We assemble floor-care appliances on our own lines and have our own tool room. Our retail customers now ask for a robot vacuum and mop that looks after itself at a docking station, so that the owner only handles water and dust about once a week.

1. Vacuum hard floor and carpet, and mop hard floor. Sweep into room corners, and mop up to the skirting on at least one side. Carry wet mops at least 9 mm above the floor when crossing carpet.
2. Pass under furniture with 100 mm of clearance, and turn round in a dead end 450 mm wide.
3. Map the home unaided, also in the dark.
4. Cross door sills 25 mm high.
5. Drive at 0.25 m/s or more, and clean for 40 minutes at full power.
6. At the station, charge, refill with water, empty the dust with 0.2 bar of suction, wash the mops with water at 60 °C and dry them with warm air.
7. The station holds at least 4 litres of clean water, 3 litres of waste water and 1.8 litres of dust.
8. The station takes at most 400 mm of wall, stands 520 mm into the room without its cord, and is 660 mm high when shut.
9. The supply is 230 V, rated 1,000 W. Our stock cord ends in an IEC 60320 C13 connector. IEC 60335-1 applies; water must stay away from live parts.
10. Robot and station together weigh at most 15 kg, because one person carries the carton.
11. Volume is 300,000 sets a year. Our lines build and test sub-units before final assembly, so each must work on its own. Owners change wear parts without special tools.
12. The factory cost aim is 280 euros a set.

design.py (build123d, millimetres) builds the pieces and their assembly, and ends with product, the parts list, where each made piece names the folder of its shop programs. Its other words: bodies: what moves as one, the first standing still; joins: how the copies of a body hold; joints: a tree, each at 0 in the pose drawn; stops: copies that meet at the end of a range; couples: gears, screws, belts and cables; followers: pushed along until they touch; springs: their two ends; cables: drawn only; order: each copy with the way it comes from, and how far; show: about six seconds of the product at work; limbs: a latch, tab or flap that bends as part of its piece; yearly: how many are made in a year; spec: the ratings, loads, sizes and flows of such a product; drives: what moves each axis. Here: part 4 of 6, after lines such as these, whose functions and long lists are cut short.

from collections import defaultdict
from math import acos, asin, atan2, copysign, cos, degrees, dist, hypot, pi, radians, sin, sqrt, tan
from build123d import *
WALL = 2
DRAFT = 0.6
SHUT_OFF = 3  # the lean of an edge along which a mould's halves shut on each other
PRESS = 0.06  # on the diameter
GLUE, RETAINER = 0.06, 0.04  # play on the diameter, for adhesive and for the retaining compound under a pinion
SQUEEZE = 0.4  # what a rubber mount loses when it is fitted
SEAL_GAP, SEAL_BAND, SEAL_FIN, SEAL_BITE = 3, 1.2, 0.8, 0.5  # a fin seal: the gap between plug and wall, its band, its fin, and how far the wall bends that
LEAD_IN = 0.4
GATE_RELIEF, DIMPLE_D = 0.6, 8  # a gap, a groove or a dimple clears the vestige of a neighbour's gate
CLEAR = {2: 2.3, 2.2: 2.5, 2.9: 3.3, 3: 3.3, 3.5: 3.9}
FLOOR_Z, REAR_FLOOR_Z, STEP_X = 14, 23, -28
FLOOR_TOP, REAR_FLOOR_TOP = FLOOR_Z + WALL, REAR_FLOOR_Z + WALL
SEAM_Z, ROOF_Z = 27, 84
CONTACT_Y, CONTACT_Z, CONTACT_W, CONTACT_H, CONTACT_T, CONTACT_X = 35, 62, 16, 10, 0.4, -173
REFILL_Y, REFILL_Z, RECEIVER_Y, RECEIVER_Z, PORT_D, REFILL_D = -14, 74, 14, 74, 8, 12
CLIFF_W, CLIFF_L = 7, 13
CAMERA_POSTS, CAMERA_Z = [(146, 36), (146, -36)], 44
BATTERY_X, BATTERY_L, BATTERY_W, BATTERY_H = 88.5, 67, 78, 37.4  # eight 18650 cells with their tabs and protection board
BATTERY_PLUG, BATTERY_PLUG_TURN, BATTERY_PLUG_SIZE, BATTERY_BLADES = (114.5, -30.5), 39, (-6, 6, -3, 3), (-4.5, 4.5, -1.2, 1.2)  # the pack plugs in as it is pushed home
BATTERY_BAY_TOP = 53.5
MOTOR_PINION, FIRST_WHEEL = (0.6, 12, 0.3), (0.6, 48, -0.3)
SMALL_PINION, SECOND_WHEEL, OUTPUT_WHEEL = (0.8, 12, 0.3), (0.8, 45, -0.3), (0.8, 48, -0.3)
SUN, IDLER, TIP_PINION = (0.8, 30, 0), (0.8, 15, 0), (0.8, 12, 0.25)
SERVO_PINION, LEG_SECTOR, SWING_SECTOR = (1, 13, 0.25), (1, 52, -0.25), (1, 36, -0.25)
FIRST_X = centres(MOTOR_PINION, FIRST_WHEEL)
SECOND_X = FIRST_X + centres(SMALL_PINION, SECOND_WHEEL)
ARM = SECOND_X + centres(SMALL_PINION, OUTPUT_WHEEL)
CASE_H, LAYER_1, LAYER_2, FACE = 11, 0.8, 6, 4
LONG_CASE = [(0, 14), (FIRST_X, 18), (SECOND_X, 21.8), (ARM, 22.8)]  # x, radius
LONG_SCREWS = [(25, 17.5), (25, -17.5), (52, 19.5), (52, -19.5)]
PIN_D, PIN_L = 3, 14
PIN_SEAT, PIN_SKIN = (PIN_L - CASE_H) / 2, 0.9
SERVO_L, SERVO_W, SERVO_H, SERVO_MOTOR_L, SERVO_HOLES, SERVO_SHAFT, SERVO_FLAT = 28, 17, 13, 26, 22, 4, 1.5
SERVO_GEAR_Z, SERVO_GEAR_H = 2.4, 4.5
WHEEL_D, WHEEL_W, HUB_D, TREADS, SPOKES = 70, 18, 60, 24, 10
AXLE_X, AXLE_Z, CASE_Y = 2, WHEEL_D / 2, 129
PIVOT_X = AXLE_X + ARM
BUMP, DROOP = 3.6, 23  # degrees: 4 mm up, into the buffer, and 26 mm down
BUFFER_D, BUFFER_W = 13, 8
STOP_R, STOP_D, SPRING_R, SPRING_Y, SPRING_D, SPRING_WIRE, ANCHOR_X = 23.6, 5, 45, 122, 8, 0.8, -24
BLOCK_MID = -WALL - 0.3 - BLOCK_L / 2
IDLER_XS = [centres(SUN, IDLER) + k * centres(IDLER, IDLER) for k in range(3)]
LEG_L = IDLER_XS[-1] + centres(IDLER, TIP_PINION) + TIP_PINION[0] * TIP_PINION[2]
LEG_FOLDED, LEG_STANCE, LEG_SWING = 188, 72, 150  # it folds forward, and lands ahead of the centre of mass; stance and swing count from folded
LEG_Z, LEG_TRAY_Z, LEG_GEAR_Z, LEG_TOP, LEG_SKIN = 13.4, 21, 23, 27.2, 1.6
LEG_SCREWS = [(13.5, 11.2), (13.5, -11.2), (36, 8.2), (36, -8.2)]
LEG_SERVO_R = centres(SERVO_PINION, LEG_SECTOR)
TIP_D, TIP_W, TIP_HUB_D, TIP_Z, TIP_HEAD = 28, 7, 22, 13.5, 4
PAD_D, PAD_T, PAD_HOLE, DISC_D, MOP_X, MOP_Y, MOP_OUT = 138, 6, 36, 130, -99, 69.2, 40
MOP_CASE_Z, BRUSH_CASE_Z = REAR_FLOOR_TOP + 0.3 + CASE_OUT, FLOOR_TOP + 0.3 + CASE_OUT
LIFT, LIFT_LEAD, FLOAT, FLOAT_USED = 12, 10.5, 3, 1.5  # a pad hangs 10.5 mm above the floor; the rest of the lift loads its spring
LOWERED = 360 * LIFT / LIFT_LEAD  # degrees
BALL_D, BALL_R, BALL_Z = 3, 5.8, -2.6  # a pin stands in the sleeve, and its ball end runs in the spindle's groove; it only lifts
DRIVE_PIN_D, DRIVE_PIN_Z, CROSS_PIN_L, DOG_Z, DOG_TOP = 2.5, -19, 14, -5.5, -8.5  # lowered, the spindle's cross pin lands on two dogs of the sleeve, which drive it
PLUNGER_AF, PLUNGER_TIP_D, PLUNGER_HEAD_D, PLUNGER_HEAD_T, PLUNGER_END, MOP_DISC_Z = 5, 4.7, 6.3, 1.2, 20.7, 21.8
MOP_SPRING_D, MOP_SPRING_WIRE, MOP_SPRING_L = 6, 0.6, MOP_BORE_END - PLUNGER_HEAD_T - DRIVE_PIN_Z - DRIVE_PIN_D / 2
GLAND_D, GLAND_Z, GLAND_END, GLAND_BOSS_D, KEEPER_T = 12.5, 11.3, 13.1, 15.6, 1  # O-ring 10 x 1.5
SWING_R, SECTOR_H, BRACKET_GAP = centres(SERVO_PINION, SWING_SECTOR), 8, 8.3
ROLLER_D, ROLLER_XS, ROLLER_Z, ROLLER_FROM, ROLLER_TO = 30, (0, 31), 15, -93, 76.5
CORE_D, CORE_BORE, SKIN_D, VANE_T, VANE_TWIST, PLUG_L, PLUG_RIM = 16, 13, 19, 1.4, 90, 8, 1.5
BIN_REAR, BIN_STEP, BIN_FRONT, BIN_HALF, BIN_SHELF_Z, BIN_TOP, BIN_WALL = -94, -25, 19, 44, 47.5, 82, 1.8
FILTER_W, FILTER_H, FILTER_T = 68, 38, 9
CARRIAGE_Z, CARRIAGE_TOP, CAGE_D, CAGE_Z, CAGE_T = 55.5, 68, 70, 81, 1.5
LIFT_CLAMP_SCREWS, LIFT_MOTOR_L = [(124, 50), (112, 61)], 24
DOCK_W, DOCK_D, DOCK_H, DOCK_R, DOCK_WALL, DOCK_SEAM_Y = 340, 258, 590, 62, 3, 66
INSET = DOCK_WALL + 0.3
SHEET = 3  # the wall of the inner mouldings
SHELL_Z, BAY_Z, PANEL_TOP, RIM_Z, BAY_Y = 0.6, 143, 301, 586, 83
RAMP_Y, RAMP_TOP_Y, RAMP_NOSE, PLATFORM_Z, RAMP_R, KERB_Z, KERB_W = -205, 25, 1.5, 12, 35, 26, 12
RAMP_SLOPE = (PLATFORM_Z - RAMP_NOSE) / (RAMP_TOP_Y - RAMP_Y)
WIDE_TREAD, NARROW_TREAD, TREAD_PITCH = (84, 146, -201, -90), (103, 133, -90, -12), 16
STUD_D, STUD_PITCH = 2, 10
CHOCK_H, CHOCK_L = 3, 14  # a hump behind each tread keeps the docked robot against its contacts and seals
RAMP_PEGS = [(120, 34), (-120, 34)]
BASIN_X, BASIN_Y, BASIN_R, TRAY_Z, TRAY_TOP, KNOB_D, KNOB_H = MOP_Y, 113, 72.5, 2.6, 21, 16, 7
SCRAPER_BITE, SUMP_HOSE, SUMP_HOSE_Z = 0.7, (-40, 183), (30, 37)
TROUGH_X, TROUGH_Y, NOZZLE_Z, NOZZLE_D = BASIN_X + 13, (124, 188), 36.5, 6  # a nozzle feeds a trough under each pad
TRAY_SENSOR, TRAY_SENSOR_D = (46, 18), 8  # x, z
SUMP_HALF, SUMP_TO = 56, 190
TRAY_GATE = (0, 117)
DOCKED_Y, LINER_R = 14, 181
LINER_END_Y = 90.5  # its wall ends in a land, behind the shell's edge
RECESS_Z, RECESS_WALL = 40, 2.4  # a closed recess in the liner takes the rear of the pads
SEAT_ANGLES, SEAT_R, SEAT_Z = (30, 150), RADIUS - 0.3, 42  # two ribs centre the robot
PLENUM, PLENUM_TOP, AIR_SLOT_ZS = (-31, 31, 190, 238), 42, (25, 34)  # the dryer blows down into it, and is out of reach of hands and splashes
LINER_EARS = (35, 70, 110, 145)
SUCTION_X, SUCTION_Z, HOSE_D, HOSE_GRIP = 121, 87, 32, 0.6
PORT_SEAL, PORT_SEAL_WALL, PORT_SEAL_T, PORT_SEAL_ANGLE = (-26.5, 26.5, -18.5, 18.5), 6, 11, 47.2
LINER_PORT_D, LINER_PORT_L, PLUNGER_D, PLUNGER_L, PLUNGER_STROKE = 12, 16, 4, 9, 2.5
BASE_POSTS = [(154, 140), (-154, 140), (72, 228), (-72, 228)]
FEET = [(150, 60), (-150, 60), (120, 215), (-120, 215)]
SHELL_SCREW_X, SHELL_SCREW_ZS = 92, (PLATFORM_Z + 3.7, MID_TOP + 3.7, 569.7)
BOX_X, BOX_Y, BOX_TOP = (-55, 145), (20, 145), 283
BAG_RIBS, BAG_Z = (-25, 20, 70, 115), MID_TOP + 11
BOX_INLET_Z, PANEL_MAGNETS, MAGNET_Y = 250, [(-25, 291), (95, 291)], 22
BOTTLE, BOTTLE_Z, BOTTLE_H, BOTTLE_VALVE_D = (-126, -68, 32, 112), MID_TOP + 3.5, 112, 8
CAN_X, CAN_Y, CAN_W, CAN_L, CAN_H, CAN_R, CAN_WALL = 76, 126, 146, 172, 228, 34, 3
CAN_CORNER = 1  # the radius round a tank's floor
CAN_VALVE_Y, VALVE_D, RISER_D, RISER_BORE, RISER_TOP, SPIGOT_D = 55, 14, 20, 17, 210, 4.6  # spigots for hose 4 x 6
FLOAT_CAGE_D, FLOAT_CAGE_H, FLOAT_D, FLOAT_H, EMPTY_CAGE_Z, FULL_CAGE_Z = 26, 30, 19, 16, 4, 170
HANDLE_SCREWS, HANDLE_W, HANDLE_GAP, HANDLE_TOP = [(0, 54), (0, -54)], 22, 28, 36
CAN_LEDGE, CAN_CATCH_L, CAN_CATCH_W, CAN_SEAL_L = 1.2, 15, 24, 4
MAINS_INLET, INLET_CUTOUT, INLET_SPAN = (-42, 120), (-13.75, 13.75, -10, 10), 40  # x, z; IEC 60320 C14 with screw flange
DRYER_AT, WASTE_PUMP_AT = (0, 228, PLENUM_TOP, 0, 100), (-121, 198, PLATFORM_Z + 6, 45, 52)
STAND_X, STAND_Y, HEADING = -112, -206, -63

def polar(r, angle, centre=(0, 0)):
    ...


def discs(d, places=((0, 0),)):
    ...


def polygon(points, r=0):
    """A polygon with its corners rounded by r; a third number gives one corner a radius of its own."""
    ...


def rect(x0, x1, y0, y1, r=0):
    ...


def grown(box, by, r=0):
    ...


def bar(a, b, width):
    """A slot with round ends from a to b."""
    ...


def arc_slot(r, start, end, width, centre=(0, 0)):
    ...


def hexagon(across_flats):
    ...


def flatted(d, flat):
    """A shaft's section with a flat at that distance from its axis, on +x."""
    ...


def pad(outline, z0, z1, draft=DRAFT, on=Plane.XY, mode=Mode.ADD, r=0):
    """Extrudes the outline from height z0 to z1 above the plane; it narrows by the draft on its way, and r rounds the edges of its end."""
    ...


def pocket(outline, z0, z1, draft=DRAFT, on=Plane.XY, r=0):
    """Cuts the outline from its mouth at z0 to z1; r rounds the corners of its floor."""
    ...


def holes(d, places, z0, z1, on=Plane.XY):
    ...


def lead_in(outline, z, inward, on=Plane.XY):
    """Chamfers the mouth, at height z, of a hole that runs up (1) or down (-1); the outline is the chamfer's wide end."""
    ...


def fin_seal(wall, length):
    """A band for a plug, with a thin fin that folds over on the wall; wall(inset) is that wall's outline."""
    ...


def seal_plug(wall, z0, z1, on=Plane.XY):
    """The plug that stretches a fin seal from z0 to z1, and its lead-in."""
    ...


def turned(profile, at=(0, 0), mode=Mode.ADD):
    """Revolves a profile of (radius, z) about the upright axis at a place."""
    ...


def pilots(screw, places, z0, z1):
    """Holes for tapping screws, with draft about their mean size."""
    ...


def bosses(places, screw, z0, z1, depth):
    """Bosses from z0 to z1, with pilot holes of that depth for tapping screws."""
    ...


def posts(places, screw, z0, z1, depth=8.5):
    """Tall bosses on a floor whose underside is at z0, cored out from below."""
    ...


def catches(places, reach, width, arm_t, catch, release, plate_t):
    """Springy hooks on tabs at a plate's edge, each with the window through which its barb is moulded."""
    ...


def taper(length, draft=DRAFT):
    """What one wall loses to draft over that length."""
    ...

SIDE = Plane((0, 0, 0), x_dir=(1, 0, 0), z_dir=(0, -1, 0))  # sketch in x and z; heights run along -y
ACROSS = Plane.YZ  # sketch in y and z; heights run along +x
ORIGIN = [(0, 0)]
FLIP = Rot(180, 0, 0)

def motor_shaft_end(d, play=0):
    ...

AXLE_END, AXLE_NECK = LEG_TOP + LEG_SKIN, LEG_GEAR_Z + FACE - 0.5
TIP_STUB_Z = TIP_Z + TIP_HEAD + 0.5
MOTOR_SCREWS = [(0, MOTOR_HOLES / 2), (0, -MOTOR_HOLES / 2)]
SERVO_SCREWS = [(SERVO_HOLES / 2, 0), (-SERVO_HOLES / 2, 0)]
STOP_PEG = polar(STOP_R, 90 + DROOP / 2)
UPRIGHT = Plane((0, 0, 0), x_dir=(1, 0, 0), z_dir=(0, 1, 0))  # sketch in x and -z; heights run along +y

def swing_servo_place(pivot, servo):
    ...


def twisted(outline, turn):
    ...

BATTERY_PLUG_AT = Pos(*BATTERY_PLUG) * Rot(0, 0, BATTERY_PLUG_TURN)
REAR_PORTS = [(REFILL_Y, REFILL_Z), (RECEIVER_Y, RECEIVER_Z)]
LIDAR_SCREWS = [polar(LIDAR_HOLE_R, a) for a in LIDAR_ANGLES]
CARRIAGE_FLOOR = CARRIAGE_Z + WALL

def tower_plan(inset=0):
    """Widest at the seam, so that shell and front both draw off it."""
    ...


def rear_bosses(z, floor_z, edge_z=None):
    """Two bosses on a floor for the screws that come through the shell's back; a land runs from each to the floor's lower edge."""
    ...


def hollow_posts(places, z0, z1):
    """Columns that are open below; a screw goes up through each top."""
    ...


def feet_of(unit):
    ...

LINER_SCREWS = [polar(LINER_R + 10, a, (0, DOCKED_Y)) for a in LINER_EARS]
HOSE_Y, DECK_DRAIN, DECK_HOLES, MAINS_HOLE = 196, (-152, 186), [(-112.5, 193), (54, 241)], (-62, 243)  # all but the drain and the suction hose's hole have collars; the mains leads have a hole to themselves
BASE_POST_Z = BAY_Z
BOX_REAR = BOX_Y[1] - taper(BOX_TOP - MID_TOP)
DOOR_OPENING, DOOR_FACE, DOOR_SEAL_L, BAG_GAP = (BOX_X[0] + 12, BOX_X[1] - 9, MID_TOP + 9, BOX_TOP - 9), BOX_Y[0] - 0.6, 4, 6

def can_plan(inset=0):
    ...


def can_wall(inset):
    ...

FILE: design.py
def make_dock_tank():
    """One moulding serves for clean and for dirty water"""
    with BuildPart() as tank:
        pad(can_plan(), CAN_H, 0, r=CAN_CORNER + CAN_WALL)
        pad(rect(-CAN_CATCH_W / 2 - 3, CAN_CATCH_W / 2 + 3, -CAN_L / 2 - CAN_LEDGE, CAN_L / 2 + CAN_LEDGE), CAN_H, CAN_H - CAN_CATCH_L)
        pocket(can_plan(CAN_WALL), CAN_H, CAN_WALL, r=CAN_CORNER)
        lead_in(can_wall(-LEAD_IN), CAN_H, -1)
        pad(discs(RISER_BORE - GLUE, [(0, CAN_VALVE_Y)]), CAN_WALL, CAN_WALL + 3, 0)
        holes(VALVE_D + GLUE, [(0, CAN_VALVE_Y)], 0, CAN_WALL + 3)
    return tank.part


def make_riser():
    """Waste water enters the dirty tank above its full level, so none can run back to the pump"""
    with BuildPart() as tube:
        pad(discs(RISER_D) - discs(RISER_BORE), 0, RISER_TOP - CAN_WALL, 0)
    return tube.part


def cage_room():
    """For the float, with a slot to each side."""
    with BuildPart() as room:
        pad(discs(FLOAT_D + 2.4), FLOAT_CAGE_H, WALL)
        pad(rect(-6, 6, -FLOAT_CAGE_D, FLOAT_CAGE_D), FLOAT_CAGE_H, WALL, SHUT_OFF)
    return room.part


def make_float_cage():
    """Its pad is glued to a tank's outer wall: at the top of the dirty tank, at the bottom of the clean one.

    The reed switch beside it is closed only while the tank is in place and the dirty float is down, or the clean one up
    """
    with BuildPart() as cage:
        pad(discs(FLOAT_CAGE_D) + rect(0, FLOAT_CAGE_D / 2 + 0.2, -5, 5), FLOAT_CAGE_H, 0)
        add(cage_room(), mode=Mode.SUBTRACT)
        holes(10, ORIGIN, 0, WALL)
    return cage.part


def make_float_cap():
    """It keeps the float in its cage"""
    with BuildPart() as cap:
        pad(discs(FLOAT_CAGE_D) - discs(12), 0, WALL, 0)
    return cap.part


CAN_HOOKS = [Pos(0, side * (CAN_L / 2 + CAN_LEDGE + 0.1)) * Rot(0, 0, side * 90) * FLIP for side in (1, -1)]
CAN_HOOK = (CAN_CATCH_L, CAN_CATCH_W, 2, 1, 0, SHEET)


def make_dock_tank_lid():
    """Two square catches carry the full tank, and a fingertip lifts them off"""
    with BuildPart() as lid:
        pad(can_plan(-0.6), 0, SHEET, 0)
        seal_plug(can_wall, 0, -CAN_SEAL_L)
        pocket(can_wall(SEAL_GAP + WALL) - [rect(x - 0.9, x + 0.9, -CAN_L, CAN_L) for x in (-14, 14)], -CAN_SEAL_L - 1.5, 0)
        catches(CAN_HOOKS, *CAN_HOOK)
        holes(CLEAR[3.5], HANDLE_SCREWS, 0, SHEET)
        holes(2, [(-40, -60)], 0, SHEET)  # vent
    return lid.part


def make_tank_handle():
    """A bridge that four fingers hook under"""
    with BuildPart() as handle:
        pad(bar(*HANDLE_SCREWS, HANDLE_W), HANDLE_TOP, HANDLE_GAP)
        fillet(handle.edges().group_by(Axis.Z)[0], 3)
        pad(discs(9.6, HANDLE_SCREWS), HANDLE_GAP, 0)
        pocket(bar(*HANDLE_SCREWS, HANDLE_W - 5), HANDLE_TOP, HANDLE_GAP + 2.6)
        pocket(discs(4.8, HANDLE_SCREWS), HANDLE_TOP, 13)
        pilots(3.5, HANDLE_SCREWS, 0, 11)
    return handle.part


def make_tank_seal():
    return fin_seal(can_wall, CAN_SEAL_L)


def troughs(width, start):
    return [bar((side * TROUGH_X, start), (side * TROUGH_X, TROUGH_Y[1]), width) for side in (1, -1)]


def basins_plan(inset):
    """Each basin has an ear behind its pad, into which the wash water falls."""
    return discs(2 * (BASIN_R - inset), both_sides([(BASIN_X, BASIN_Y)])) + troughs(12 - 2 * inset, TROUGH_Y[0])


def tray_plan(inset=0):
    return basins_plan(inset) + rect(-SUMP_HALF + inset, SUMP_HALF - inset, BASIN_Y, SUMP_TO - inset, 6)


def both_sides(points):
    return [(side * x, y) for side in (1, -1) for x, y in points]


def make_dock_base():
    """The platform, with the recess of the wash tray and four columns for the deck."""
    half, under, corner = DOCK_W / 2, PLATFORM_Z - SHEET, SHEET / 2
    plan = lambda inset: (tower_plan(INSET + inset) & rect(-half, half, BAY_Y - 1, DOCK_D)) + rect(-half + inset, half - inset, RAMP_TOP_Y + inset, BAY_Y - 0.2 - inset)
    with BuildPart() as base:
        pad(plan(0), 0.6, PLATFORM_Z)
        pocket(plan(SHEET), 0.6, under, r=corner)
        for side in (1, -1):
            with BuildPart():
                pad(rect(*sorted((side * (half - KERB_W), side * (half - 0.12))), RAMP_TOP_Y + 0.2, BAY_Y - 0.32), PLATFORM_Z - 1, KERB_Z + 1)
                pad(polygon([(RAMP_TOP_Y, PLATFORM_Z - 1), (BAY_Y, PLATFORM_Z - 1), (BAY_Y, KERB_Z), (RAMP_TOP_Y, PLATFORM_Z)]), -half, half, 0, ACROSS, Mode.INTERSECT)
            with BuildPart(mode=Mode.SUBTRACT):
                pad(rect(*sorted((side * (half - KERB_W + SHEET), side * (half - SHEET - 0.1))), RAMP_TOP_Y + 4, BAY_Y - 3.4), under - corner, KERB_Z)
                pad(polygon([(RAMP_TOP_Y, under), (RAMP_TOP_Y, 0), (BAY_Y, 0), (BAY_Y, KERB_Z - SHEET)]), -half, half, 0, ACROSS, Mode.INTERSECT)
        pad(tray_plan(-SHEET - 0.2), under, 0.6)
        pocket(tray_plan(-0.4), PLATFORM_Z, TRAY_Z)
        holes(DIMPLE_D, [TRAY_GATE], TRAY_Z, TRAY_Z - GATE_RELIEF)
        hollow_posts(BASE_POSTS, under, BASE_POST_Z)
        rear_bosses(SHELL_SCREW_ZS[0], PLATFORM_Z - 0.5, SHELL_Z)
        bosses(feet_of(WASTE_PUMP_AT), 2.9, PLATFORM_Z, WASTE_PUMP_AT[2], 7.6)
        posts(feet_of(DRYER_AT), 2.9, under, PLENUM_TOP)
        pad(grown(PLENUM, 0, 5) - grown((*PLENUM[:2], DOCKED_Y, PLENUM[3]), -2.4, 2.6) - discs(2 * (LINER_R + SHEET + 0.4), [(0, DOCKED_Y)]), PLATFORM_Z, PLENUM_TOP)
        pad(discs(16, FEET) - discs(11.4, FEET), under, 2)
        # sockets for the ramp's pegs
        pad(discs(12, RAMP_PEGS), under, 3.2)
        pocket(discs(8 - PRESS, RAMP_PEGS), 3.2, under)
        pocket(Sketch([rect(x - 8.3, x + 8.3, RAMP_TOP_Y - 1, RAMP_TOP_Y + 4) for x, _ in RAMP_PEGS]), 0.6, 3.2, 0)
        pad(discs(5, [(0, 46)]), PLATFORM_Z, PLATFORM_Z + 2, 20)
    return base.part


def ramp_height(y):
    return RAMP_NOSE + (y - RAMP_Y) * RAMP_SLOPE


RAMP_TOP = Plane((0, RAMP_Y, RAMP_NOSE), x_dir=(1, 0, 0), z_dir=(0, -RAMP_SLOPE, 1)).shift_origin((0, 0, ramp_height(0)))
TREAD_H = 0.4
DOCKED = Pos(0, DOCKED_Y, ramp_height(DOCKED_Y)) * Rot(degrees(atan2(RAMP_SLOPE, 1)), 0, 0) * Rot(0, 0, -90)  # the robot's frame when it has backed in; wheels and caster stand on the ramp


def treads():
    """Edge ribs and staggered cross ribs for each wheel, with a row of studs between each two."""
    ribs, studs = [], []
    for side in (1, -1):
        for x0, x1, y0, y1 in (WIDE_TREAD, NARROW_TREAD):
            span = lambda a, b: sorted((side * a, side * b))
            ribs += [rect(*span(x - 0.6, x + 0.6), y0, y1) for x in (x0, x1)] + [rect(*span(x0 - 0.6, x1 + 0.6), y1 - 0.6, y1 + 0.6)]
            for k, y in enumerate(range(y0 + TREAD_PITCH // 2, y1 - 3, TREAD_PITCH // 2)):
                reach = (x1 - x0) * (0.6 if x1 - x0 > 40 else 1)
                ribs.append(rect(*(span(x0, x0 + reach) if k % 2 else span(x1 - reach, x1)), y - 0.6, y + 0.6))
                studs += [(side * x, y - TREAD_PITCH / 4) for x in range(x0 + (x1 - x0) % STUD_PITCH // 2 + STUD_PITCH // 2, x1 - 3, STUD_PITCH)]
    return Sketch() + ribs + discs(STUD_D, studs)


def chock(drop):
    """In y and z; the docked wheel rests against its crest."""
    crest = DOCKED_Y - AXLE_X - sqrt(CHOCK_H * (WHEEL_D - CHOCK_H)) - 0.3
    corners = [(crest - CHOCK_L, -0.5), (crest - 2.5, CHOCK_H), (crest, CHOCK_H), (crest + 3.5, -0.5)]
    return polygon([(y, ramp_height(y) + rise - drop) for y, rise in corners])


RAMP_END, RAMP_HOLLOW_Y = RAMP_TOP_Y - 0.2, RAMP_Y + 35


def under_ramp(drop):
    """In y and z, up to so far under the ramp's top."""
    front, rear = RAMP_Y - 40, RAMP_END + 1
    return polygon([(front, -5), (rear, -5), (rear, ramp_height(rear) - drop), (front, ramp_height(front) - drop)])


def make_ramp():
    half, end = DOCK_W / 2, RAMP_END
    plan = lambda inset, front: polygon([(-half + inset, front, RAMP_R - inset), (half - inset, front, RAMP_R - inset), (half - inset, end - inset), (-half + inset, end - inset)])
    with BuildPart() as ramp:
        pad(plan(0, RAMP_Y), 0, PLATFORM_Z + 1)
        pad(under_ramp(0), -half, half, 0, ACROSS, Mode.INTERSECT)
        with BuildPart(mode=Mode.SUBTRACT):
            ribs = [rect(x - 0.9, x + 0.9, RAMP_Y, end) for x in (-130, -105, -40, 0, 40, 105, 130)] + [rect(-half, half, y - 0.9, y + 0.9) for y in (-100, -40)]
            pad(plan(SHEET, RAMP_HOLLOW_Y) - ribs, 0, PLATFORM_Z)
            pad(under_ramp(SHEET), -half, half, 0, ACROSS, Mode.INTERSECT)
        pad(treads(), -0.5, TREAD_H, 0, RAMP_TOP)
        for side in (1, -1):
            pad(chock(0), side * (NARROW_TREAD[0] - 1), side * (NARROW_TREAD[1] + 1), 0, ACROSS)
            pocket(chock(SHEET + 0.4), side * (NARROW_TREAD[0] + 4), side * (NARROW_TREAD[1] - 5), 0, ACROSS)
        for x, y in RAMP_PEGS:
            pad(rect(x - 8, x + 8, end - 1, y + 6, 0.5), 0, 3, 0)
        pad(discs(8, RAMP_PEGS), 3.2, 8.6)
        pad(discs(10, RAMP_PEGS), 3, 3.2, 0)
        pocket(discs(4.4, RAMP_PEGS), 0, 6.8)
    return ramp.part


BASINS = both_sides([(BASIN_X, BASIN_Y)])
TRAY_FLOOR = TRAY_Z + WALL
STRAINER_PLAN = [(-52, 109), (0, 102), (52, 109), (52, SUMP_TO - 4), (-52, SUMP_TO - 4)]
BASIN_FLOOR = STRAINER_TOP = PLATFORM_Z


def strainer_plan(by=0):
    with BuildSketch() as sketch:
        add(polygon(STRAINER_PLAN, 3))
        if by:
            offset(amount=by)
    return sketch.sketch


def make_wash_tray():
    """Two shallow basins, each with a trough that leads fresh water under its pad, and the sump behind them."""
    scraper_top = ramp_height(BASIN_Y) + SCRAPER_BITE
    with BuildPart() as tray:
        pad(tray_plan(), TRAY_TOP, TRAY_Z)
        pocket(tray_plan(WALL), TRAY_TOP, BASIN_FLOOR, 1.5)
        pocket(strainer_plan(GATE_RELIEF), BASIN_FLOOR, TRAY_FLOOR)
        pocket(basins_plan(WALL) - strainer_plan(GATE_RELIEF + WALL) - rect(-2, 2, 0, BASIN_Y), TRAY_Z, BASIN_FLOOR - WALL)
        for x, y in BASINS:
            way = 1 if x > 0 else -1
            pad(bar((x + way * 22, y), (x + way * 58, y), 8), BASIN_FLOOR, scraper_top, 15)
            pocket(bar((x + way * 22, y), (x + way * 58, y), 5), BASIN_FLOOR - WALL, scraper_top - WALL, 15)
        pad(Sketch(troughs(9, TROUGH_Y[0])), BASIN_FLOOR, scraper_top)
        pocket(Sketch(troughs(5.4, TROUGH_Y[0])), scraper_top, BASIN_FLOOR)
        pad(discs(4.4, BASINS), BASIN_FLOOR, BASIN_FLOOR + 4, 0)
        holes(1.6, BASINS, TRAY_Z, BASIN_FLOOR + 2.5)
    return tray.part


def make_basin_knob():
    """It stands in the hole of a pad, just under the mop disc, and keeps the disc from being pulled off its spindle."""
    with BuildPart() as knob:
        pad(discs(KNOB_D), 0, KNOB_H, 3)
        fillet(knob.edges().group_by(Axis.Z)[-1], 1.5)
        pocket(discs(KNOB_D - 3.6) - discs(7.4), 0, KNOB_H - WALL)
        holes(4.4 - 0.09, ORIGIN, 0, KNOB_H - 2.4)
        holes(5, ORIGIN, KNOB_H, KNOB_H - 0.6)
    return knob.part


def strainer_notches():
    """Water runs in under its front edge, and the waste pump's dip hose stands in its rear"""
    with BuildPart() as notches:
        pad(Sketch([rect(x - 4, x + 4, 90, 112) for x in range(-36, 37, 18)]), TRAY_FLOOR, TRAY_FLOOR + 2.5, SHUT_OFF)
        pad(bar(SUMP_HOSE, (SUMP_HOSE[0], SUMP_TO), 7.2), TRAY_FLOOR, STRAINER_TOP, SHUT_OFF)
    return notches.part


def make_strainer():
    """A slotted cover over the sump, with a grip."""
    with BuildPart() as strainer:
        pad(strainer_plan(), TRAY_FLOOR, STRAINER_TOP)
        pocket(strainer_plan(-1.8), TRAY_FLOOR, STRAINER_TOP - 1.8)
        add(strainer_notches(), mode=Mode.SUBTRACT)
        pocket(Sketch([bar((x, 120), (x, 142), 1.6) for x in range(-44, 45, 4) if abs(x) > 10]), STRAINER_TOP - 2, STRAINER_TOP, 0)
        pad(rect(-50, 50, 150, 151.6) + [rect(x - 0.8, x + 0.8, 150, SUMP_TO - 6) for x in (-26, 26)] + (discs(16, [(0, 116)]) - discs(12.6, [(0, 116)])) + (discs(12, [(0, 166)]) - discs(8.6, [(0, 166)])), STRAINER_TOP, STRAINER_TOP + 3, 0)
    return strainer.part


DOCKED_PORTS = [(DOCKED * Pos(CONTACT_X - CONTACT_T, y, z)).position for y, z in [(CONTACT_Y, CONTACT_Z), (-CONTACT_Y, CONTACT_Z), *REAR_PORTS]]
LINER_PORTS, LINER_PORT_Y = [(p.X, p.Z) for p in DOCKED_PORTS], DOCKED_Y + LINER_R + 6
PORT_FACE_Y = DOCKED_PORTS[0].Y - PLUNGER_STROKE + PLUNGER_L
SEAL_R = LINER_R + taper(SUCTION_Z - PLATFORM_Z)
SUCTION_Y = DOCKED_Y + sqrt(LINER_R**2 - SUCTION_X**2)


NOZZLES = both_sides([(TROUGH_X, NOZZLE_Z)])
SEATS = [Pos(0, DOCKED_Y) * Rot(0, 0, angle) * rect(SEAT_R, LINER_R + 2, -1.3, 1.3, 1) for angle in SEAT_ANGLES]


def make_bay_liner():
    """The bay's curved wall, which shuts the wet bay off from the mains parts. Contacts, beacon, nozzles and suction port look through it."""
    centre, lean, half = (0, DOCKED_Y), taper(BAY_Z - PLATFORM_Z), DOCK_W / 2 - INSET
    inside = [(0, PLATFORM_Z), (LINER_R, PLATFORM_Z), (LINER_R + lean, BAY_Z), (0, BAY_Z)]
    with BuildPart() as liner:
        turned([(0, PLATFORM_Z), (LINER_R + SHEET, PLATFORM_Z), (LINER_R + SHEET + lean, BAY_Z), (0, BAY_Z)], centre)
        pad(Sketch([bar(polar(LINER_R, a, centre), p, 9) for a, p in zip(LINER_EARS, LINER_SCREWS)]), BAY_Z - SHEET, BAY_Z, 0)
        pad(discs(LINER_PORT_D + 4, LINER_PORTS), 12 - LINER_PORT_Y, -LINER_PORT_Y, DRAFT, SIDE)
        pad(discs(HOSE_D - 4 + HOSE_GRIP + 2 * taper(38), [(SUCTION_X, SUCTION_Z)]), 16 - SUCTION_Y, -SUCTION_Y - 26, DRAFT, SIDE)
        pad(tray_plan(-1 - RECESS_WALL), PLATFORM_Z, RECESS_Z + RECESS_WALL)
        pad(rect(*PLENUM[:3], DRYER_AT[1] - 22.3), PLENUM_TOP + 0.2, PLENUM_TOP + 2.4, 0)
        turned(inside, centre, Mode.SUBTRACT)
        pad(rect(-half, half, BAY_Y, DOCK_D), BAY_Z, PLATFORM_Z, mode=Mode.INTERSECT)
        pad(rect(-DOCK_W, DOCK_W, LINER_END_Y, DOCK_D), PLATFORM_Z, BAY_Z, mode=Mode.INTERSECT)
        pocket(tray_plan(-1), PLATFORM_Z, RECESS_Z, SHUT_OFF)
        pad(Sketch(SEATS), SEAT_Z, SEAT_Z + 12)
        holes(CLEAR[3.5], LINER_SCREWS, BAY_Z - SHEET, BAY_Z)
        holes(LINER_PORT_D + GLUE, LINER_PORTS, -LINER_PORT_Y, 15 - LINER_PORT_Y, SIDE)
        pocket(discs(HOSE_D - 7, [(SUCTION_X, SUCTION_Z)]), -SUCTION_Y - 26, 20 - SUCTION_Y, DRAFT, SIDE)
        air = [bar((-24, z), (24, z), 5) for z in AIR_SLOT_ZS] + [rect(-10, 10, PLATFORM_Z - 1, PLATFORM_Z + 2.5)]  # the lowest drains the plenum
        ports = discs(NOZZLE_D + GLUE, NOZZLES) + discs(TRAY_SENSOR_D + GLUE, [TRAY_SENSOR]) + bar(*((SUMP_HOSE[0], z) for z in SUMP_HOSE_Z), 6.8)
        pocket(ports + air, -LINER_PORT_Y, -SUMP_TO, 0, SIDE)
    return liner.part


def make_port_seal():
    """Foam that joins the docked robot's outlet to the suction port; its back follows the liner, and z points at the robot"""
    behind = lambda r: discs(2 * r, [(0, SEAL_R)])
    with BuildPart() as seal:
        pad(grown(PORT_SEAL, 0, 10), 0, 2 * PORT_SEAL_T, 1)
        pocket(grown(PORT_SEAL, 0.5 - PORT_SEAL_WALL, 4.5), 2 * PORT_SEAL_T, 0, 1)
        pad(behind(SEAL_R + 0.2) - behind(SEAL_R - PORT_SEAL_T), -SEAL_R, SEAL_R, 0, SIDE, Mode.INTERSECT)
    return seal.part


# ---------------------------------------------------------------- bought parts, to their catalogue sizes

def make_tapping_screw(d, length):
    head_d, head_h = 1.9 * d, 0.83 * d
    with BuildPart() as screw:
        turned([(0, -length), (0.1 * d, -length), (d / 2, 0.8 * d - length), (d / 2, 0), (head_d / 2, 0), (head_d / 2, 0.55 * head_h), (0.33 * head_d, head_h), (0, head_h)])
        pocket(rect(-0.5 * d, 0.5 * d, -0.1 * d, 0.1 * d) + rect(-0.1 * d, 0.1 * d, -0.5 * d, 0.5 * d), head_h, 0.45 * head_h, 0)
    return screw.part


def make_machine_screw(d, length):
    head_d, head_h = {2: (4, 1.6), 3: (5.6, 2.4)}[d]
    with BuildPart() as screw:
        turned([(0, -length), (0.38 * d, -length), (d / 2, 0.12 * d - length), (d / 2, 0), (head_d / 2, 0), (head_d / 2, 0.45 * head_h), (0.3 * head_d, head_h), (0, head_h)])
        pocket(rect(-0.45 * d, 0.45 * d, -0.1 * d, 0.1 * d) + rect(-0.1 * d, 0.1 * d, -0.45 * d, 0.45 * d), head_h, 0.45 * head_h, 0)
    return screw.part


def make_round(d, length, bore=0):
    """A pin, magnet, washer, bearing ring or coil spring, standing on z = 0."""
    with BuildPart() as part:
        pad(discs(d) - discs(bore) if bore else discs(d), 0, length, 0)
    return part.part


def make_headed_pin():
    """The underside of its head is z = 0."""
    with BuildPart() as pin:
        turned([(0, -10), (PIN_D / 2 - 0.3, -10), (PIN_D / 2, -9.7), (PIN_D / 2, 0), (2.5, 0), (2.5, 1), (0, 1)])
    return pin.part


def make_dowel(d, length):
    with BuildPart() as pin:
        pad(discs(d), 0, length, 0)
        chamfer(pin.edges().filter_by(GeomType.CIRCLE), 0.3)
    return pin.part


def make_ball_pin():
    """The centre of its ball end is the origin."""
    with BuildPart() as pin:
        Sphere(BALL_D / 2, arc_size2=0, align=(Align.CENTER, Align.CENTER, Align.MAX))
        pad(discs(BALL_D), 0, BALL_D / 2, 0)
    return pin.part


def make_nut():
    with BuildPart() as nut:
        pad(hexagon(7) - discs(4), 0, 3.2, 0)
    return nut.part


def make_e_clip():
    with BuildPart() as clip:
        pad(discs(7) - discs(3.2) - rect(0, 4, -1.35, 1.35), 0, 0.6, 0)
    return clip.part


def make_o_ring(bore):
    with BuildPart() as ring:
        Torus(bore / 2 + 0.75, 0.75)
    return ring.part


def make_foot():
    with BuildPart() as foot:
        turned([(0, 0), (8, 0), (6.7, -2), (0, -2)])
    return foot.part


def make_motor(d, length, boss_d, shaft_d, encoder):
    """A brushed motor's can; its face is z = 0 and its shaft points to +z."""
    with BuildPart() as can:
        pad(discs(d), 0, -length, 0)
        pad(discs(boss_d), 0, 1.5, 0)
        if encoder:
            pad(discs(d - 0.6), -length, -length - 7, 0)
        pad(rect(-4, 4, -2.2, 2.2), -length, -length - 4 - 6 * encoder, 0)  # keyed socket
        holes(shaft_d + 0.1, ORIGIN, 1.5, 3 - length)
        holes(3, MOTOR_SCREWS, 0, -4)
    return can.part


def make_motor_shaft(d, length, out):
    with BuildPart() as shaft:
        pad(discs(d), 3.1 - length, out - 4.6, 0)
        pad(motor_shaft_end(d), out - 4.6, out, 0)
    return shaft.part


def make_servo_case():
    """A worm gear motor: the gear box's face is z = 0, and the motor lies along +x."""
    half = SERVO_L / 2
    with BuildPart() as case:
        pad(rect(-half, half, -SERVO_W / 2, SERVO_W / 2, 2), 0, -SERVO_H, 0)
        pad(discs(15.5, [(0, -SERVO_H / 2)]) & rect(-9, 9, 0.5 - SERVO_H, -0.5), half, half + SERVO_MOTOR_L, 0, ACROSS)
        pad(discs(6.9), 0, 1.5, 0)
        holes(SERVO_SHAFT + 0.1, ORIGIN, 1.5, 2 - SERVO_H)
        holes(2, SERVO_SCREWS, 0, -5)
    return case.part


def make_servo_shaft():
    with BuildPart() as shaft:
        pad(discs(SERVO_SHAFT), 2.1 - SERVO_H, SERVO_GEAR_Z, 0)
        pad(flatted(SERVO_SHAFT, SERVO_FLAT), SERVO_GEAR_Z, SERVO_GEAR_Z + SERVO_GEAR_H, 0)
    return shaft.part


LEAD_SCREW_L = ROOF_Z - 0.5 - FLOOR_TOP - LIFT_MOTOR_L


def make_lift_motor():
    with BuildPart() as case:
        pad(rect(-6, 6, -5, 5), 0, -9, 0)
        pad(discs(12) & rect(-6, 6, -5, 5), -9, -LIFT_MOTOR_L, 0)
        holes(3.1, ORIGIN, 0, -8)
    return case.part


def make_lift_screw():
    with BuildPart() as screw:
        pad(discs(3), -7.9, 2.5, 0)
        pad(discs(4), 2.5, LEAD_SCREW_L, 0)
    return screw.part


LIDAR_BASE_H = 7


def make_lidar_base():
    with BuildPart() as base:
        pad(discs(54), 0, LIDAR_BASE_H, 0)
        holes(20.1, ORIGIN, LIDAR_BASE_H, 1.5)
        holes(2, LIDAR_SCREWS, 0, 4)
    return base.part


def make_lidar_head():
    top = CAGE_Z - CARRIAGE_FLOOR - 0.6
    with BuildPart() as head:
        pad(discs(20), 1.6, LIDAR_BASE_H + 0.5, 0)
        pad(discs(48), LIDAR_BASE_H + 0.5, top, 0)
        holes(8, [(6, top - 6), (-6, top - 6)], 25, 19, ACROSS)
    return head.part


def make_blower_case(d, length, inlet):
    """A mixed-flow suction motor; its inlet is at z = 0, and the air leaves round its rear."""
    with BuildPart() as case:
        pad(discs(d), 0, -length, 0)
        turned([(0, 0), (inlet / 2, 0), (inlet / 2, -2), (d / 2 - 1.5, -0.2 * length), (d / 2 - 1.5, -0.3 * length), (0, -0.3 * length)], mode=Mode.SUBTRACT)
        pocket(Sketch([arc_slot(0.41 * d, a, a + 65, 0.09 * d) for a in range(0, 360, 90)]), -0.3 * length, -length, 0)
        holes(4.1, ORIGIN, -0.3 * length, -0.8 * length)
    return case.part


def make_impeller(d, length, inlet):
    floor = -0.3 * length + 0.5
    with BuildPart() as rotor:
        pad(Sketch() + [Rot(0, 0, 40 * k) * rect(0, d / 2, 1, 1.8) for k in range(9)], floor, -3, 0)
        turned([(0, -3), (inlet / 2 - 1, -3), (d / 2 - 3, -0.2 * length - 0.5), (d / 2 - 3, floor), (0, floor)], mode=Mode.INTERSECT)
        pad(discs(d - 6), floor, floor + 1, 0)
        pad(discs(4), -3, -0.8 * length + 0.1, 0)
    return rotor.part


def make_battery():
    """In the robot's frame."""
    with BuildPart() as pack:
        pad(rect(-BATTERY_W / 2, BATTERY_W / 2, FLOOR_Z, FLOOR_Z + BATTERY_H, 4), BATTERY_X - BATTERY_L / 2, BATTERY_X + BATTERY_L / 2, 0, ACROSS)
        fillet(pack.faces().filter_by(Axis.X).edges(), 1.5)
        pocket(BATTERY_PLUG_AT * grown(BATTERY_BLADES, 0.02), FLOOR_Z + BATTERY_H, FLOOR_Z + BATTERY_H - 5, 0)
    return pack.part


def make_battery_socket():
    with BuildPart() as socket:
        pad(grown(BATTERY_PLUG_SIZE, 0), 0, 7, 0)
        pad(grown(BATTERY_PLUG_SIZE, 0.2), BATTERY_BAY_TOP - FLOOR_Z - BATTERY_H, 7, 0)
        pad(grown(BATTERY_BLADES, 0), 0, -4.5, 0)
    return socket.part


def make_camera():
    """A bar with the colour camera, its fill light and a line laser at each end; in the robot's frame."""
    with BuildPart() as camera:
        pad(Sketch() + bar(*CAMERA_POSTS, 8), CAMERA_Z, CAMERA_Z + WALL, 0)
        pad(rect(143, 158, -28, 28, 2), CAMERA_Z, 68, 0)
        pad(discs(9, [(6, 50), (-6, 50)]) + discs(4, [(0, 62)]), 158, 163, 0, ACROSS)
        pad(rect(138, 142.5, -52, 52) - rect(130, 142, -40, 40) + rect(141.5, 144, -28, 28), 47, 57, 0)
        pad(discs(8, [(47, 52), (-47, 52)]), 142, 151, 0, ACROSS)
        holes(CLEAR[2.9], CAMERA_POSTS, CAMERA_Z, CAMERA_Z + WALL)
    return camera.part


def make_cliff_sensor():
    with BuildPart() as sensor:
        pad(grown((-CLIFF_W / 2, CLIFF_W / 2, -CLIFF_L / 2, CLIFF_L / 2), -GLUE), 0, 9, 0)
        pad(rect(-CLIFF_W / 2, CLIFF_W / 2, -CLIFF_L / 2 - 1, CLIFF_L / 2 + 1), WALL, WALL + 1, 0)
        holes(4, [(0, 3), (0, -3)], 0, 1)
    return sensor.part


def make_block(length, width, height, r=0):
    with BuildPart() as block:
        pad(rect(-length / 2, length / 2, -width / 2, width / 2, r), 0, height, 0)
    return block.part


def make_plug_in(d, length, mouth=1):
    """A round unit that sits in a hole of a wall; its face is z = 0."""
    with BuildPart() as unit:
        pad(discs(d), 0, length, 0)
        holes(d / 2, ORIGIN, 0, mouth)
    return unit.part


def make_refill_valve():
    """Its conical rubber seat leads the dock's nozzle in; its face is z = 0."""
    with BuildPart() as valve:
        turned([(0, 4), (1.2, 4), (1.2, 2.2), (REFILL_D / 2 - 1, 0), (REFILL_D / 2, 0), (REFILL_D / 2, 9), (0, 9)])
    return valve.part


def make_plunger_port(length):
    """A charging pin or refill nozzle, whose sprung plunger the docked robot presses in; the body's face is z = 0."""
    with BuildPart() as port:
        pad(discs(LINER_PORT_D), 0, LINER_PORT_L, 0)
        pad(discs(PLUNGER_D), 0, -length, 0)
        chamfer(port.edges().sort_by(Axis.Z)[0], 0.8)
    return port.part


def make_wash_nozzle(branch):
    """It sprays downward, and is fed from above; z runs to the rear from its outlet. The first of the two has a branch to the second."""
    with BuildPart() as nozzle:
        pad(discs(NOZZLE_D), -2.5, 17, 0)
        holes(2, ORIGIN, -1, -NOZZLE_D, UPRIGHT)
        pad(discs(3, [(0, -14)]), 0, 8, 0, UPRIGHT)
        if branch:
            pad(discs(3, [(0, 14)]), 0, -8, 0, ACROSS)
    return nozzle.part


def make_cartridge_spike():
    with BuildPart() as spike:
        turned([(0, -5.8), (1, -5.8), (1.95, -4), (1.95, 0), (BOTTLE_VALVE_D / 2, 0), (BOTTLE_VALVE_D / 2, 9), (0, 9)])
    return spike.part


def make_mains_inlet():
    """IEC 60320 C14; its flange lies on z = 0."""
    with BuildPart() as inlet:
        pad(grown(INLET_CUTOUT, -0.2, 2), 0, 22, 0)
        pad(rect(-25, 25, -11, 11, 4), 0, -3, 0)
        pocket(polygon([(-12.2, -8.2), (12.2, -8.2), (12.2, 3.6), (7.6, 8.2), (-7.6, 8.2), (-12.2, 3.6)], 1), -3, 14, 0)
        pad(Sketch([rect(x - 1, x + 1, y - 2, y + 2) for x, y in ((-7, -2), (7, -2), (0, 2))]), 14, 1, 0)
        holes(CLEAR[2.9], [(INLET_SPAN / 2, 0), (-INLET_SPAN / 2, 0)], 0, -3)
    return inlet.part


def make_footed_unit(length, width, height, span, screw):
    """A pump, heater or module that stands on two screwed feet."""
    feet = [(span / 2, 0), (-span / 2, 0)]
    with BuildPart() as unit:
        pad(discs(width) if length == width else rect(-length / 2, length / 2, -width / 2, width / 2, 4), 0, height, 0)
        pad(bar(*feet, 7), 0, WALL, 0)
        holes(CLEAR[screw], feet, 0, WALL)
    return unit.part


def make_filter():
    """Pleated media in a soft frame, whose flange lies against the inside of the bin's wall."""
    window = (-FILTER_W / 2, FILTER_W / 2, -FILTER_H / 2, FILTER_H / 2)
    with BuildPart() as cassette:
        pad(grown(window, SQUEEZE, 3), 0, FILTER_T, 0)
        pad(grown(window, 2.5, 5), BIN_WALL, 2 * BIN_WALL, 0)
        for mouth, floor, shift in ((0, FILTER_T - 1, -1), (FILTER_T, 1, 1)):
            pocket(Sketch([rect(x + shift - 0.7, x + shift + 0.7, 3 - FILTER_H / 2, FILTER_H / 2 - 3) for x in range(-28, 29, 4)]), mouth, floor, 0)
    return cassette.part


def make_bristle_strip():
    with BuildPart() as strip:
        add(twisted(rect(SKIN_D / 2, ROLLER_D / 2 - 0.1, -0.6, 0.6), -VANE_TWIST))
    return strip.part


def make_dust_bag():
    """Its collar plugs into the box's inlet."""
    box, back, collar = (DOOR_OPENING[0] + 2, DOOR_OPENING[1] - 1, BAG_Z, DOOR_OPENING[3] - 2), SHEET + BAG_GAP - BOX_REAR, [(SUCTION_X, BOX_INLET_Z)]
    with BuildPart() as bag:
        pad(grown(box, 0, 6), -BOX_Y[0] - 8, back, 0, SIDE)
        pocket(grown(box, -0.6, 5.4), -BOX_Y[0] - 8.6, back + 1.5, 0, SIDE)
        pad(discs(HOSE_D - 7.8, collar), back, -BOX_Y[1] - 4, 0, SIDE)
        holes(HOSE_D - 10, collar, -BOX_Y[1] - 4, back + 2, SIDE)
    return bag.part


def make_suction_hose():
    """From the liner's port up through the deck to the bag box."""
    start, end = (SUCTION_X, SUCTION_Y + 17, SUCTION_Z), (SUCTION_X, BOX_Y[1] + 2, BOX_INLET_Z)
    with BuildPart() as hose:
        with BuildLine():
            FilletPolyline(start, (SUCTION_X, HOSE_Y, SUCTION_Z), (SUCTION_X, HOSE_Y, BOX_INLET_Z), end, radius=HOSE_D / 2 + 3)
        with BuildSketch(Plane(start, z_dir=(0, 1, 0))):
            Circle(HOSE_D / 2 - 1)
            Circle(HOSE_D / 2 - 2, mode=Mode.SUBTRACT)
        sweep()
    return hose.part


# ---------------------------------------------------------------- where each copy stands, and how it is held

ROBOT = Pos(STAND_X, STAND_Y, 0) * Rot(0, 0, HEADING)
DOCK = Location()
UP, DOWN = (0, 0, 1), (0, 0, -1)
PLACES, BODIES = defaultdict(list), defaultdict(list, dock=[])
JOINS, JOINTS, COUPLES, FOLLOWERS, DRIVES, STOPS, SPRINGS, LIMBS, CABLES = ([] for _ in range(9))
SPRING_LENGTHS = {}


def put(piece, body, place):
    """Sets a copy of the piece on a body, and gives its name."""
    PLACES[piece].append(place)
    BODIES[body].append(f"{piece}-{len(PLACES[piece])}")
    return BODIES[body][-1]


def point(frame, *at):
    return list((frame * Pos(*at)).position)


def way(frame, *along):
    return list((frame * Pos(*along)).position - frame.position)


def step(copies, frame=DOCK, along=UP, travel=60, **more):
    return {"put": [copies] if isinstance(copies, str) else copies, "from": way(frame, *along), "travel": travel, **more}


def group(name, *steps):
    return {"group": name, "steps": [{"put": steps[0]["put"]}, *steps[1:]]}


def join(how, a, *others):
    JOINS.extend([a, b, how] for b in others)


def joint(name, on, frame, kind="hinge", along=UP, **more):
    """A joint at the frame's origin; it moves the body of the same name."""
    JOINTS.append({"name": name, "type": kind, "on": on, "moves": name, "at": point(frame, 0, 0, 0), "axis": way(frame, *along), **more})


def drive(name, by, rated, peak, speed, **more):
    DRIVES.append({"joint": name, "by": by, "rated": rated, "peak": peak, "speed": speed, **more})


def mesh(follower, leader, copies, follower_gear, leader_gear):
    """Two spur gears on parallel axes that point the same way."""
    COUPLES.append({"follows": follower, "drive": leader, "ratio": -leader_gear[1] / follower_gear[1], "between": copies})

def phase(gear, at, mate, mate_at, mate_turn):
    """The turn at which a gear's teeth fall into its mate's gaps."""
    bearing = degrees(atan2(at[1] - mate_at[1], at[0] - mate_at[0]))
    return bearing + 180 + (180 + (bearing - mate_turn) * mate[1]) / gear[1]


def screws(size, body, frame, places, z, head=UP):
    """Screws whose heads bear at height z of the frame; gives the step that drives them in. The M2 and M3 screws go in with thread locker."""
    turn = Location() if head == UP else FLIP
    return step([put(f"Screw {size}", body, frame * Pos(x, y, z) * turn) for x, y in places], frame, head, 24)


def bearing(size, body, inner_body, place, seat, shaft=None):
    rings = [put(f"Bearing {size} outer ring", body, place), put(f"Bearing {size} inner ring", inner_body, place)]
    join("press", rings[0], seat)
    if shaft:
        join("press", rings[1], shaft)
    return rings


def servo(piece, name, on, frame, turn):
    """A worm gear motor whose face is the frame's z = 0, and the place of the gear on its output."""
    copies = [put(piece, on, frame), put(f"{piece} shaft", name, frame * Rot(0, 0, turn))]
    return copies, frame * Pos(0, 0, SERVO_GEAR_Z) * Rot(0, 0, turn)


def gear_train(name, on, frame, motor, plate, tray, output, output_gear, output_x):
    """Motor, pinion and compound gears of one case. Gives the motor's copies, and the steps that fit motor and pinion to the plate, and the gears to the tray."""
    leader, leader_copy, wheel, at, turn, stages = output, output_gear, OUTPUT_WHEEL, (output_x, 0), 0, []
    for piece, x, own in [("Second gear", SECOND_X, SECOND_WHEEL), ("First gear", FIRST_X, FIRST_WHEEL)][output_x < ARM:]:
        body, turn = f"{name} {piece.lower()}", phase(SMALL_PINION, (x, 0), wheel, at, turn)
        copy = put(piece, body, frame * Pos(x, 0, 0) * Rot(0, 0, turn))
        pin = put("Gear pin", on, frame * Pos(x, 0, -PIN_SEAT))
        join("press", pin, tray, plate)
        joint(body, on, frame * Pos(x, 0, LAYER_2))
        mesh(body, leader, [copy, leader_copy], SMALL_PINION, wheel)
        stages.append((copy, pin))
        leader, leader_copy, wheel, at = body, copy, own, (x, 0)
    shaft_at = frame * Rot(0, 0, phase(MOTOR_PINION, (0, 0), wheel, at, turn))
    unit = [put(motor, on, frame * Pos(0, 0, -WALL)), put(f"{motor} rotor", f"{name} rotor", shaft_at * Pos(0, 0, -WALL))]
    pinion = put("Motor pinion", f"{name} rotor", shaft_at * Pos(0, 0, LAYER_1 - 0.2))
    join("glue", pinion, unit[1])
    joint(f"{name} rotor", on, frame)
    mesh(f"{name} rotor", leader, [pinion, leader_copy], MOTOR_PINION, wheel)
    on_plate_steps = [step(plate), step(unit, frame, DOWN), screws("M3x5", on, frame, MOTOR_SCREWS, 0), step(pinion, frame)]
    in_tray_steps = [step([pin for _, pin in stages], frame, DOWN), *(step(copy, frame, DOWN) for copy, _ in stages)]
    return unit, on_plate_steps, in_tray_steps


def wheel_module(name, side, raised):
    """A sprung arm with its wheel and its climbing leg; raised is the arm's angle as it stands."""
    arm, wheel, leg, tip = (f"{name} {part}" for part in ("arm", "wheel", "leg", "tip wheel"))
    title = name.capitalize()
    level = ROBOT * Location(Plane((PIVOT_X, side * CASE_Y, AXLE_Z), x_dir=(-1, 0, 0), z_dir=(0, side, 0)))
    frame = level * Rot(0, 0, side * raised)
    hub_at = frame * Pos(ARM, 0, 0)
    block = put("Pivot block", "robot", level * Rot(0, 0, 90 - 90 * side))
    plate, tray = put(f"{title} wheel arm", arm, frame), put(f"{title} wheel case", arm, frame)
    buffer = put("Arm buffer", arm, frame * Pos(STOP_PEG[0], side * STOP_PEG[1], -WALL - 0.4 - BUFFER_W))
    join("press", buffer, plate)
    axle, gear, hub, tyre = (put(piece, wheel, hub_at) for piece in ("Axle", "Output gear", "Wheel hub", "Tyre"))
    sun = put("Sun gear", wheel, hub_at * Pos(0, 0, LEG_GEAR_Z))
    join("press", axle, gear, hub)
    join("glue", sun, axle)
    join("overmould", tyre, hub)
    inner = bearing(686, arm, wheel, hub_at * Pos(0, 0, -5), plate)
    outer = bearing(686, arm, wheel, hub_at * Pos(0, 0, CASE_H), tray)
    join("press", axle, inner[1], outer[1])
    unit, on_plate_steps, in_tray_steps = gear_train(name, arm, frame, "Wheel motor", plate, tray, wheel, gear, ARM)
    joint(arm, "robot", level * Pos(0, 0, BLOCK_MID), along=(0, 0, -side), range=[raised - BUMP, raised + DROOP])
    STOPS.extend({"joint": arm, "at": end, "between": [buffer, block]} for end in (raised - BUMP, raised + DROOP))
    joint(wheel, arm, hub_at * Pos(0, 0, LAYER_2))
    drive(wheel, unit, 0.5, 1.2, 480)

    leg_at = hub_at * Rot(0, 0, side * LEG_FOLDED)
    shin, cover = put(f"{title} leg", leg, leg_at), put("Leg cover", leg, leg_at)
    joint(leg, arm, hub_at * Pos(0, 0, LEG_Z + WALL), range=sorted((0, side * LEG_SWING)))
    STOPS.extend({"joint": leg, "at": end, "between": [shin, tray]} for end in (0, side * LEG_SWING))
    servo_xy = (ARM, side * LEG_SERVO_R)
    servo_at = frame * Pos(*servo_xy, CASE_H) * Rot(0, 0, 180)
    motor, pinion_at = servo("Leg motor", f"{name} leg pinion", arm, servo_at, phase(SERVO_PINION, servo_xy, LEG_SECTOR, (ARM, 0), side * LEG_FOLDED) - 180)
    pinion = put("Servo pinion", f"{name} leg pinion", pinion_at)
    join("glue", pinion, motor[1])
    joint(f"{name} leg pinion", arm, servo_at)
    mesh(f"{name} leg pinion", leg, [pinion, shin], SERVO_PINION, LEG_SECTOR)
    drive(leg, motor, 1.4, 2, 80, brake=True)
    leader, leader_copy, mate, at, turn, idlers, pins = wheel, sun, SUN, (0, 0), -side * LEG_FOLDED, [], []
    for k, x in enumerate(IDLER_XS, 1):
        body, turn = f"{name} idler {k}", phase(IDLER, (x, 0), mate, at, turn)
        idlers.append(put("Leg idler", body, leg_at * Pos(x, 0, LEG_GEAR_Z) * Rot(0, 0, turn)))
        pins.append(put("Idler pin", leg, leg_at * Pos(x, 0, LEG_TRAY_Z)))
        joint(body, leg, leg_at * Pos(x, 0, LEG_GEAR_Z + FACE / 2))
        mesh(body, leader, [idlers[-1], leader_copy], IDLER, mate)
        leader, leader_copy, mate, at = body, idlers[-1], IDLER, (x, 0)
    join("press", shin, *pins)
    tip_at = leg_at * Pos(LEG_L, 0, TIP_Z)
    tip_hub, tip_tyre = put("Tip hub", tip, tip_at), put("Tip tyre", tip, tip_at)
    stub = put("Tip stub", tip, leg_at * Pos(LEG_L, 0, TIP_STUB_Z))
    tip_pinion = put("Tip pinion", tip, leg_at * Pos(LEG_L, 0, LEG_GEAR_Z) * Rot(0, 0, phase(TIP_PINION, (LEG_L, 0), mate, at, turn)))
    join("press", stub, tip_hub, tip_pinion)
    join("overmould", tip_tyre, tip_hub)
    joint(tip, leg, leg_at * Pos(LEG_L, 0, LEG_GEAR_Z))
    mesh(tip, leader, [tip_pinion, leader_copy], TIP_PINION, IDLER)

    peg, anchor = frame * Pos(0, side * SPRING_R, SPRING_Y - CASE_Y), ROBOT * Pos(ANCHOR_X, side * SPRING_Y, AXLE_Z + SPRING_R)
    line = (peg.position - anchor.position).normalized()
    SPRING_LENGTHS[name] = round((peg.position - anchor.position).length - 2.5 - 0.1, 1)
    start = anchor.position + line * 0.1
    spring = put(f"{title} wheel spring", "robot", Location(Plane(start, z_dir=line)))
    SPRINGS.append({"copy": spring, "from": ["robot", list(start)], "to": [arm, list(start + line * SPRING_LENGTHS[name])]})
    return spring, [
        group(f"{name} plate", *on_plate_steps, step(inner, frame), step(buffer, frame, DOWN)),
        group(f"{name} hub", step(hub), step(tyre, frame, in_place="poured"), step(axle, frame, DOWN)),
        group(f"{name} tip", step(tip_hub), step(tip_tyre, frame, in_place="poured"), step(stub, frame, DOWN)),
        group(f"{name} leg", step(shin), step(pins, frame), step(f"@{name} tip", frame, DOWN), step(tip_pinion, frame), *(step(idler, frame) for idler in idlers)),
        group(f"{name} module", step(tray), step(outer, frame, DOWN), *in_tray_steps, step(gear, frame, DOWN), step(f"@{name} plate", frame, DOWN),
              screws("2.2x9.5", arm, frame, LONG_SCREWS, -WALL, DOWN), step(motor, frame, DOWN), screws("M2x5", arm, servo_at, SERVO_SCREWS, WALL), step(pinion, frame),
              step(f"@{name} hub", frame, DOWN, 80), step(f"@{name} leg", frame), step(sun, frame), step(cover, frame),
              screws("2.2x6.5", leg, leg_at, LEG_SCREWS, AXLE_END), step(block, frame, DOWN)),
    ]


def lifting_unit(name, on, frame, kind, stations, sleeve, stem, ring, lead, turns, spin):
    """A hanging gear case whose output is a sleeve."""
    out_x, sleeve_body = stations[-1][0], f"{name} spin"
    plate, tray = put(f"{kind} plate", on, frame), put(f"{kind} case", on, frame)
    unit, on_plate_steps, in_tray_steps = gear_train(name, on, frame, f"{kind} motor", plate, tray, sleeve_body, sleeve, out_x)
    joint(sleeve_body, on, frame * Pos(out_x, 0, -1))
    drive(sleeve_body, unit, *spin)
    joint(f"{name} lift", sleeve_body, frame * Pos(out_x, 0, 0), "screw", pitch=lead, range=sorted((0, turns)), holds_by=[ring, stem])
    return plate, tray, on_plate_steps, in_tray_steps


def cross_pin(piece, body, frame, z):
    place = frame * Pos(0, CROSS_PIN_L / 2, z) * Rot(90, 0, 0)
    return put(piece, body, place), place


def swing_drive(name, piece, plate, pivot, heading, case_z, servo_place, feet, travel):
    """The bracket and gear motor that swing a unit; travel is anticlockwise seen from above."""
    z = case_z + WALL + BRACKET_GAP
    bracket = put(piece, "robot", ROBOT * Pos(0, 0, z))
    servo_at = ROBOT * Pos(0, 0, z + WALL) * swing_servo_place(pivot, servo_place) * FLIP
    turn = phase(SERVO_PINION, polar(SWING_R, servo_place[0]), SWING_SECTOR, (0, 0), heading)
    motor, pinion_at = servo("Swing motor", f"{name} pinion", "robot", servo_at, servo_place[1] - turn)
    pinion = put("Servo pinion", f"{name} pinion", pinion_at)
    join("glue", pinion, motor[1])
    joint(name, "robot", ROBOT * Pos(*pivot, z + WALL), range=sorted((0, travel)))
    joint(f"{name} pinion", "robot", servo_at, along=DOWN)
    mesh(f"{name} pinion", name, [pinion, plate], SERVO_PINION, SWING_SECTOR)
    drive(name, motor, 0.3, 0.5, 60, brake=True)
    return [group(f"{name} drive", step(bracket), step(motor), screws("M2x5", "robot", servo_at, SERVO_SCREWS, WALL), step(pinion, DOCK, DOWN)),
            step(f"@{name} drive"), screws("2.9x9.5", "robot", ROBOT, feet, z + WALL)]


def hanging(pivot, heading, z):
    return ROBOT * Pos(*pivot, z) * Rot(0, 0, heading) * FLIP


def mop(name, on, pivot, heading, hand):
    """Lowered, the spring presses the pad on the floor with 4.5 N, and lets it rise or sink by 1.5 mm."""
    frame = hanging(pivot, heading, MOP_CASE_Z)
    axis, spin, lift, afloat = frame * Pos(ARM, 0, 0), f"{name} spin", f"{name} lift", f"{name} float"
    sleeve, ball = put("Lift sleeve", spin, axis), put("Lift pin", spin, axis * Pos(0, BALL_R, BALL_Z) * Rot(-90, 0, 0))
    stem, (pin, pin_at) = put(f"{name.capitalize()} spindle", lift, axis), cross_pin("Drive pin", lift, axis, DRIVE_PIN_Z)
    ring, keeper = put("Mop friction ring", on, axis * Pos(0, 0, (GLAND_Z + GLAND_END) / 2)), put("Ring keeper", on, axis * Pos(0, 0, GLAND_Z - KEEPER_T))
    plate, tray, on_plate_steps, in_tray_steps = lifting_unit(name, on, frame, "Mop", LONG_CASE, sleeve, stem, ring, hand * LIFT_LEAD, hand * LOWERED, (0.25, 0.6, 1080))
    rings = bearing(6802, on, spin, axis * Pos(0, 0, -5), plate, sleeve)
    seat, disc_at = axis * Pos(0, 0, DRIVE_PIN_Z + DRIVE_PIN_D / 2), axis * Pos(0, 0, MOP_DISC_Z) * FLIP
    plunger, spring = put("Mop plunger", afloat, axis), put("Mop spring", lift, seat)
    disc, cloth, magnet = put("Mop disc", afloat, disc_at), put("Mop pad", afloat, disc_at * Pos(0, 0, -PAD_T)), put("Mop magnet", afloat, axis * Pos(0, 0, PLUNGER_END))
    join("press", ball, sleeve)
    join("press", pin, stem)
    join("weld", keeper, tray)
    join("glue", magnet, disc)
    join("magnet", magnet, plunger)
    join("glue", cloth, disc)  # hook-and-loop tape, from which it peels off for washing
    joint(afloat, lift, axis * Pos(0, 0, CASE_H), "slide", DOWN, range=[0, FLOAT])
    SPRINGS.append({"copy": spring, "from": [lift, point(seat, 0, 0, 0)], "to": [afloat, point(seat, 0, 0, MOP_SPRING_L)]})
    STOPS.extend({"joint": moving, "at": end, "between": pair} for moving, end, pair in (
        (lift, 0, [stem, ball]), (lift, hand * LOWERED, [pin, sleeve]), (afloat, 0, [plunger, stem]), (afloat, FLOAT, [disc, stem])))
    return plate, [
        group(f"{name} plate", *on_plate_steps, step(rings, frame)),
        group(f"{name} spindle", step(stem), step(plunger, frame, DOWN), step(spring, frame, DOWN), step(pin, pin_at, travel=24)),
        group(f"{name} sleeve", step(sleeve), step(f"@{name} spindle", frame, DOWN), step(ball, frame, (0, 1, 0), 24)),
        group(f"{name} unit", step(tray), step(ring, frame, DOWN), step(keeper, frame, DOWN), *in_tray_steps, step(f"@{name} sleeve", frame, DOWN), step(f"@{name} plate", frame, DOWN),
              screws("2.2x9.5", on, frame, LONG_SCREWS, -WALL, DOWN)),
        step(f"@{name} unit", travel=90),
    ], [group(f"{name} pad", step(disc), step([magnet, cloth], DOCK, DOWN)), step(f"@{name} pad", DOCK, DOWN)]
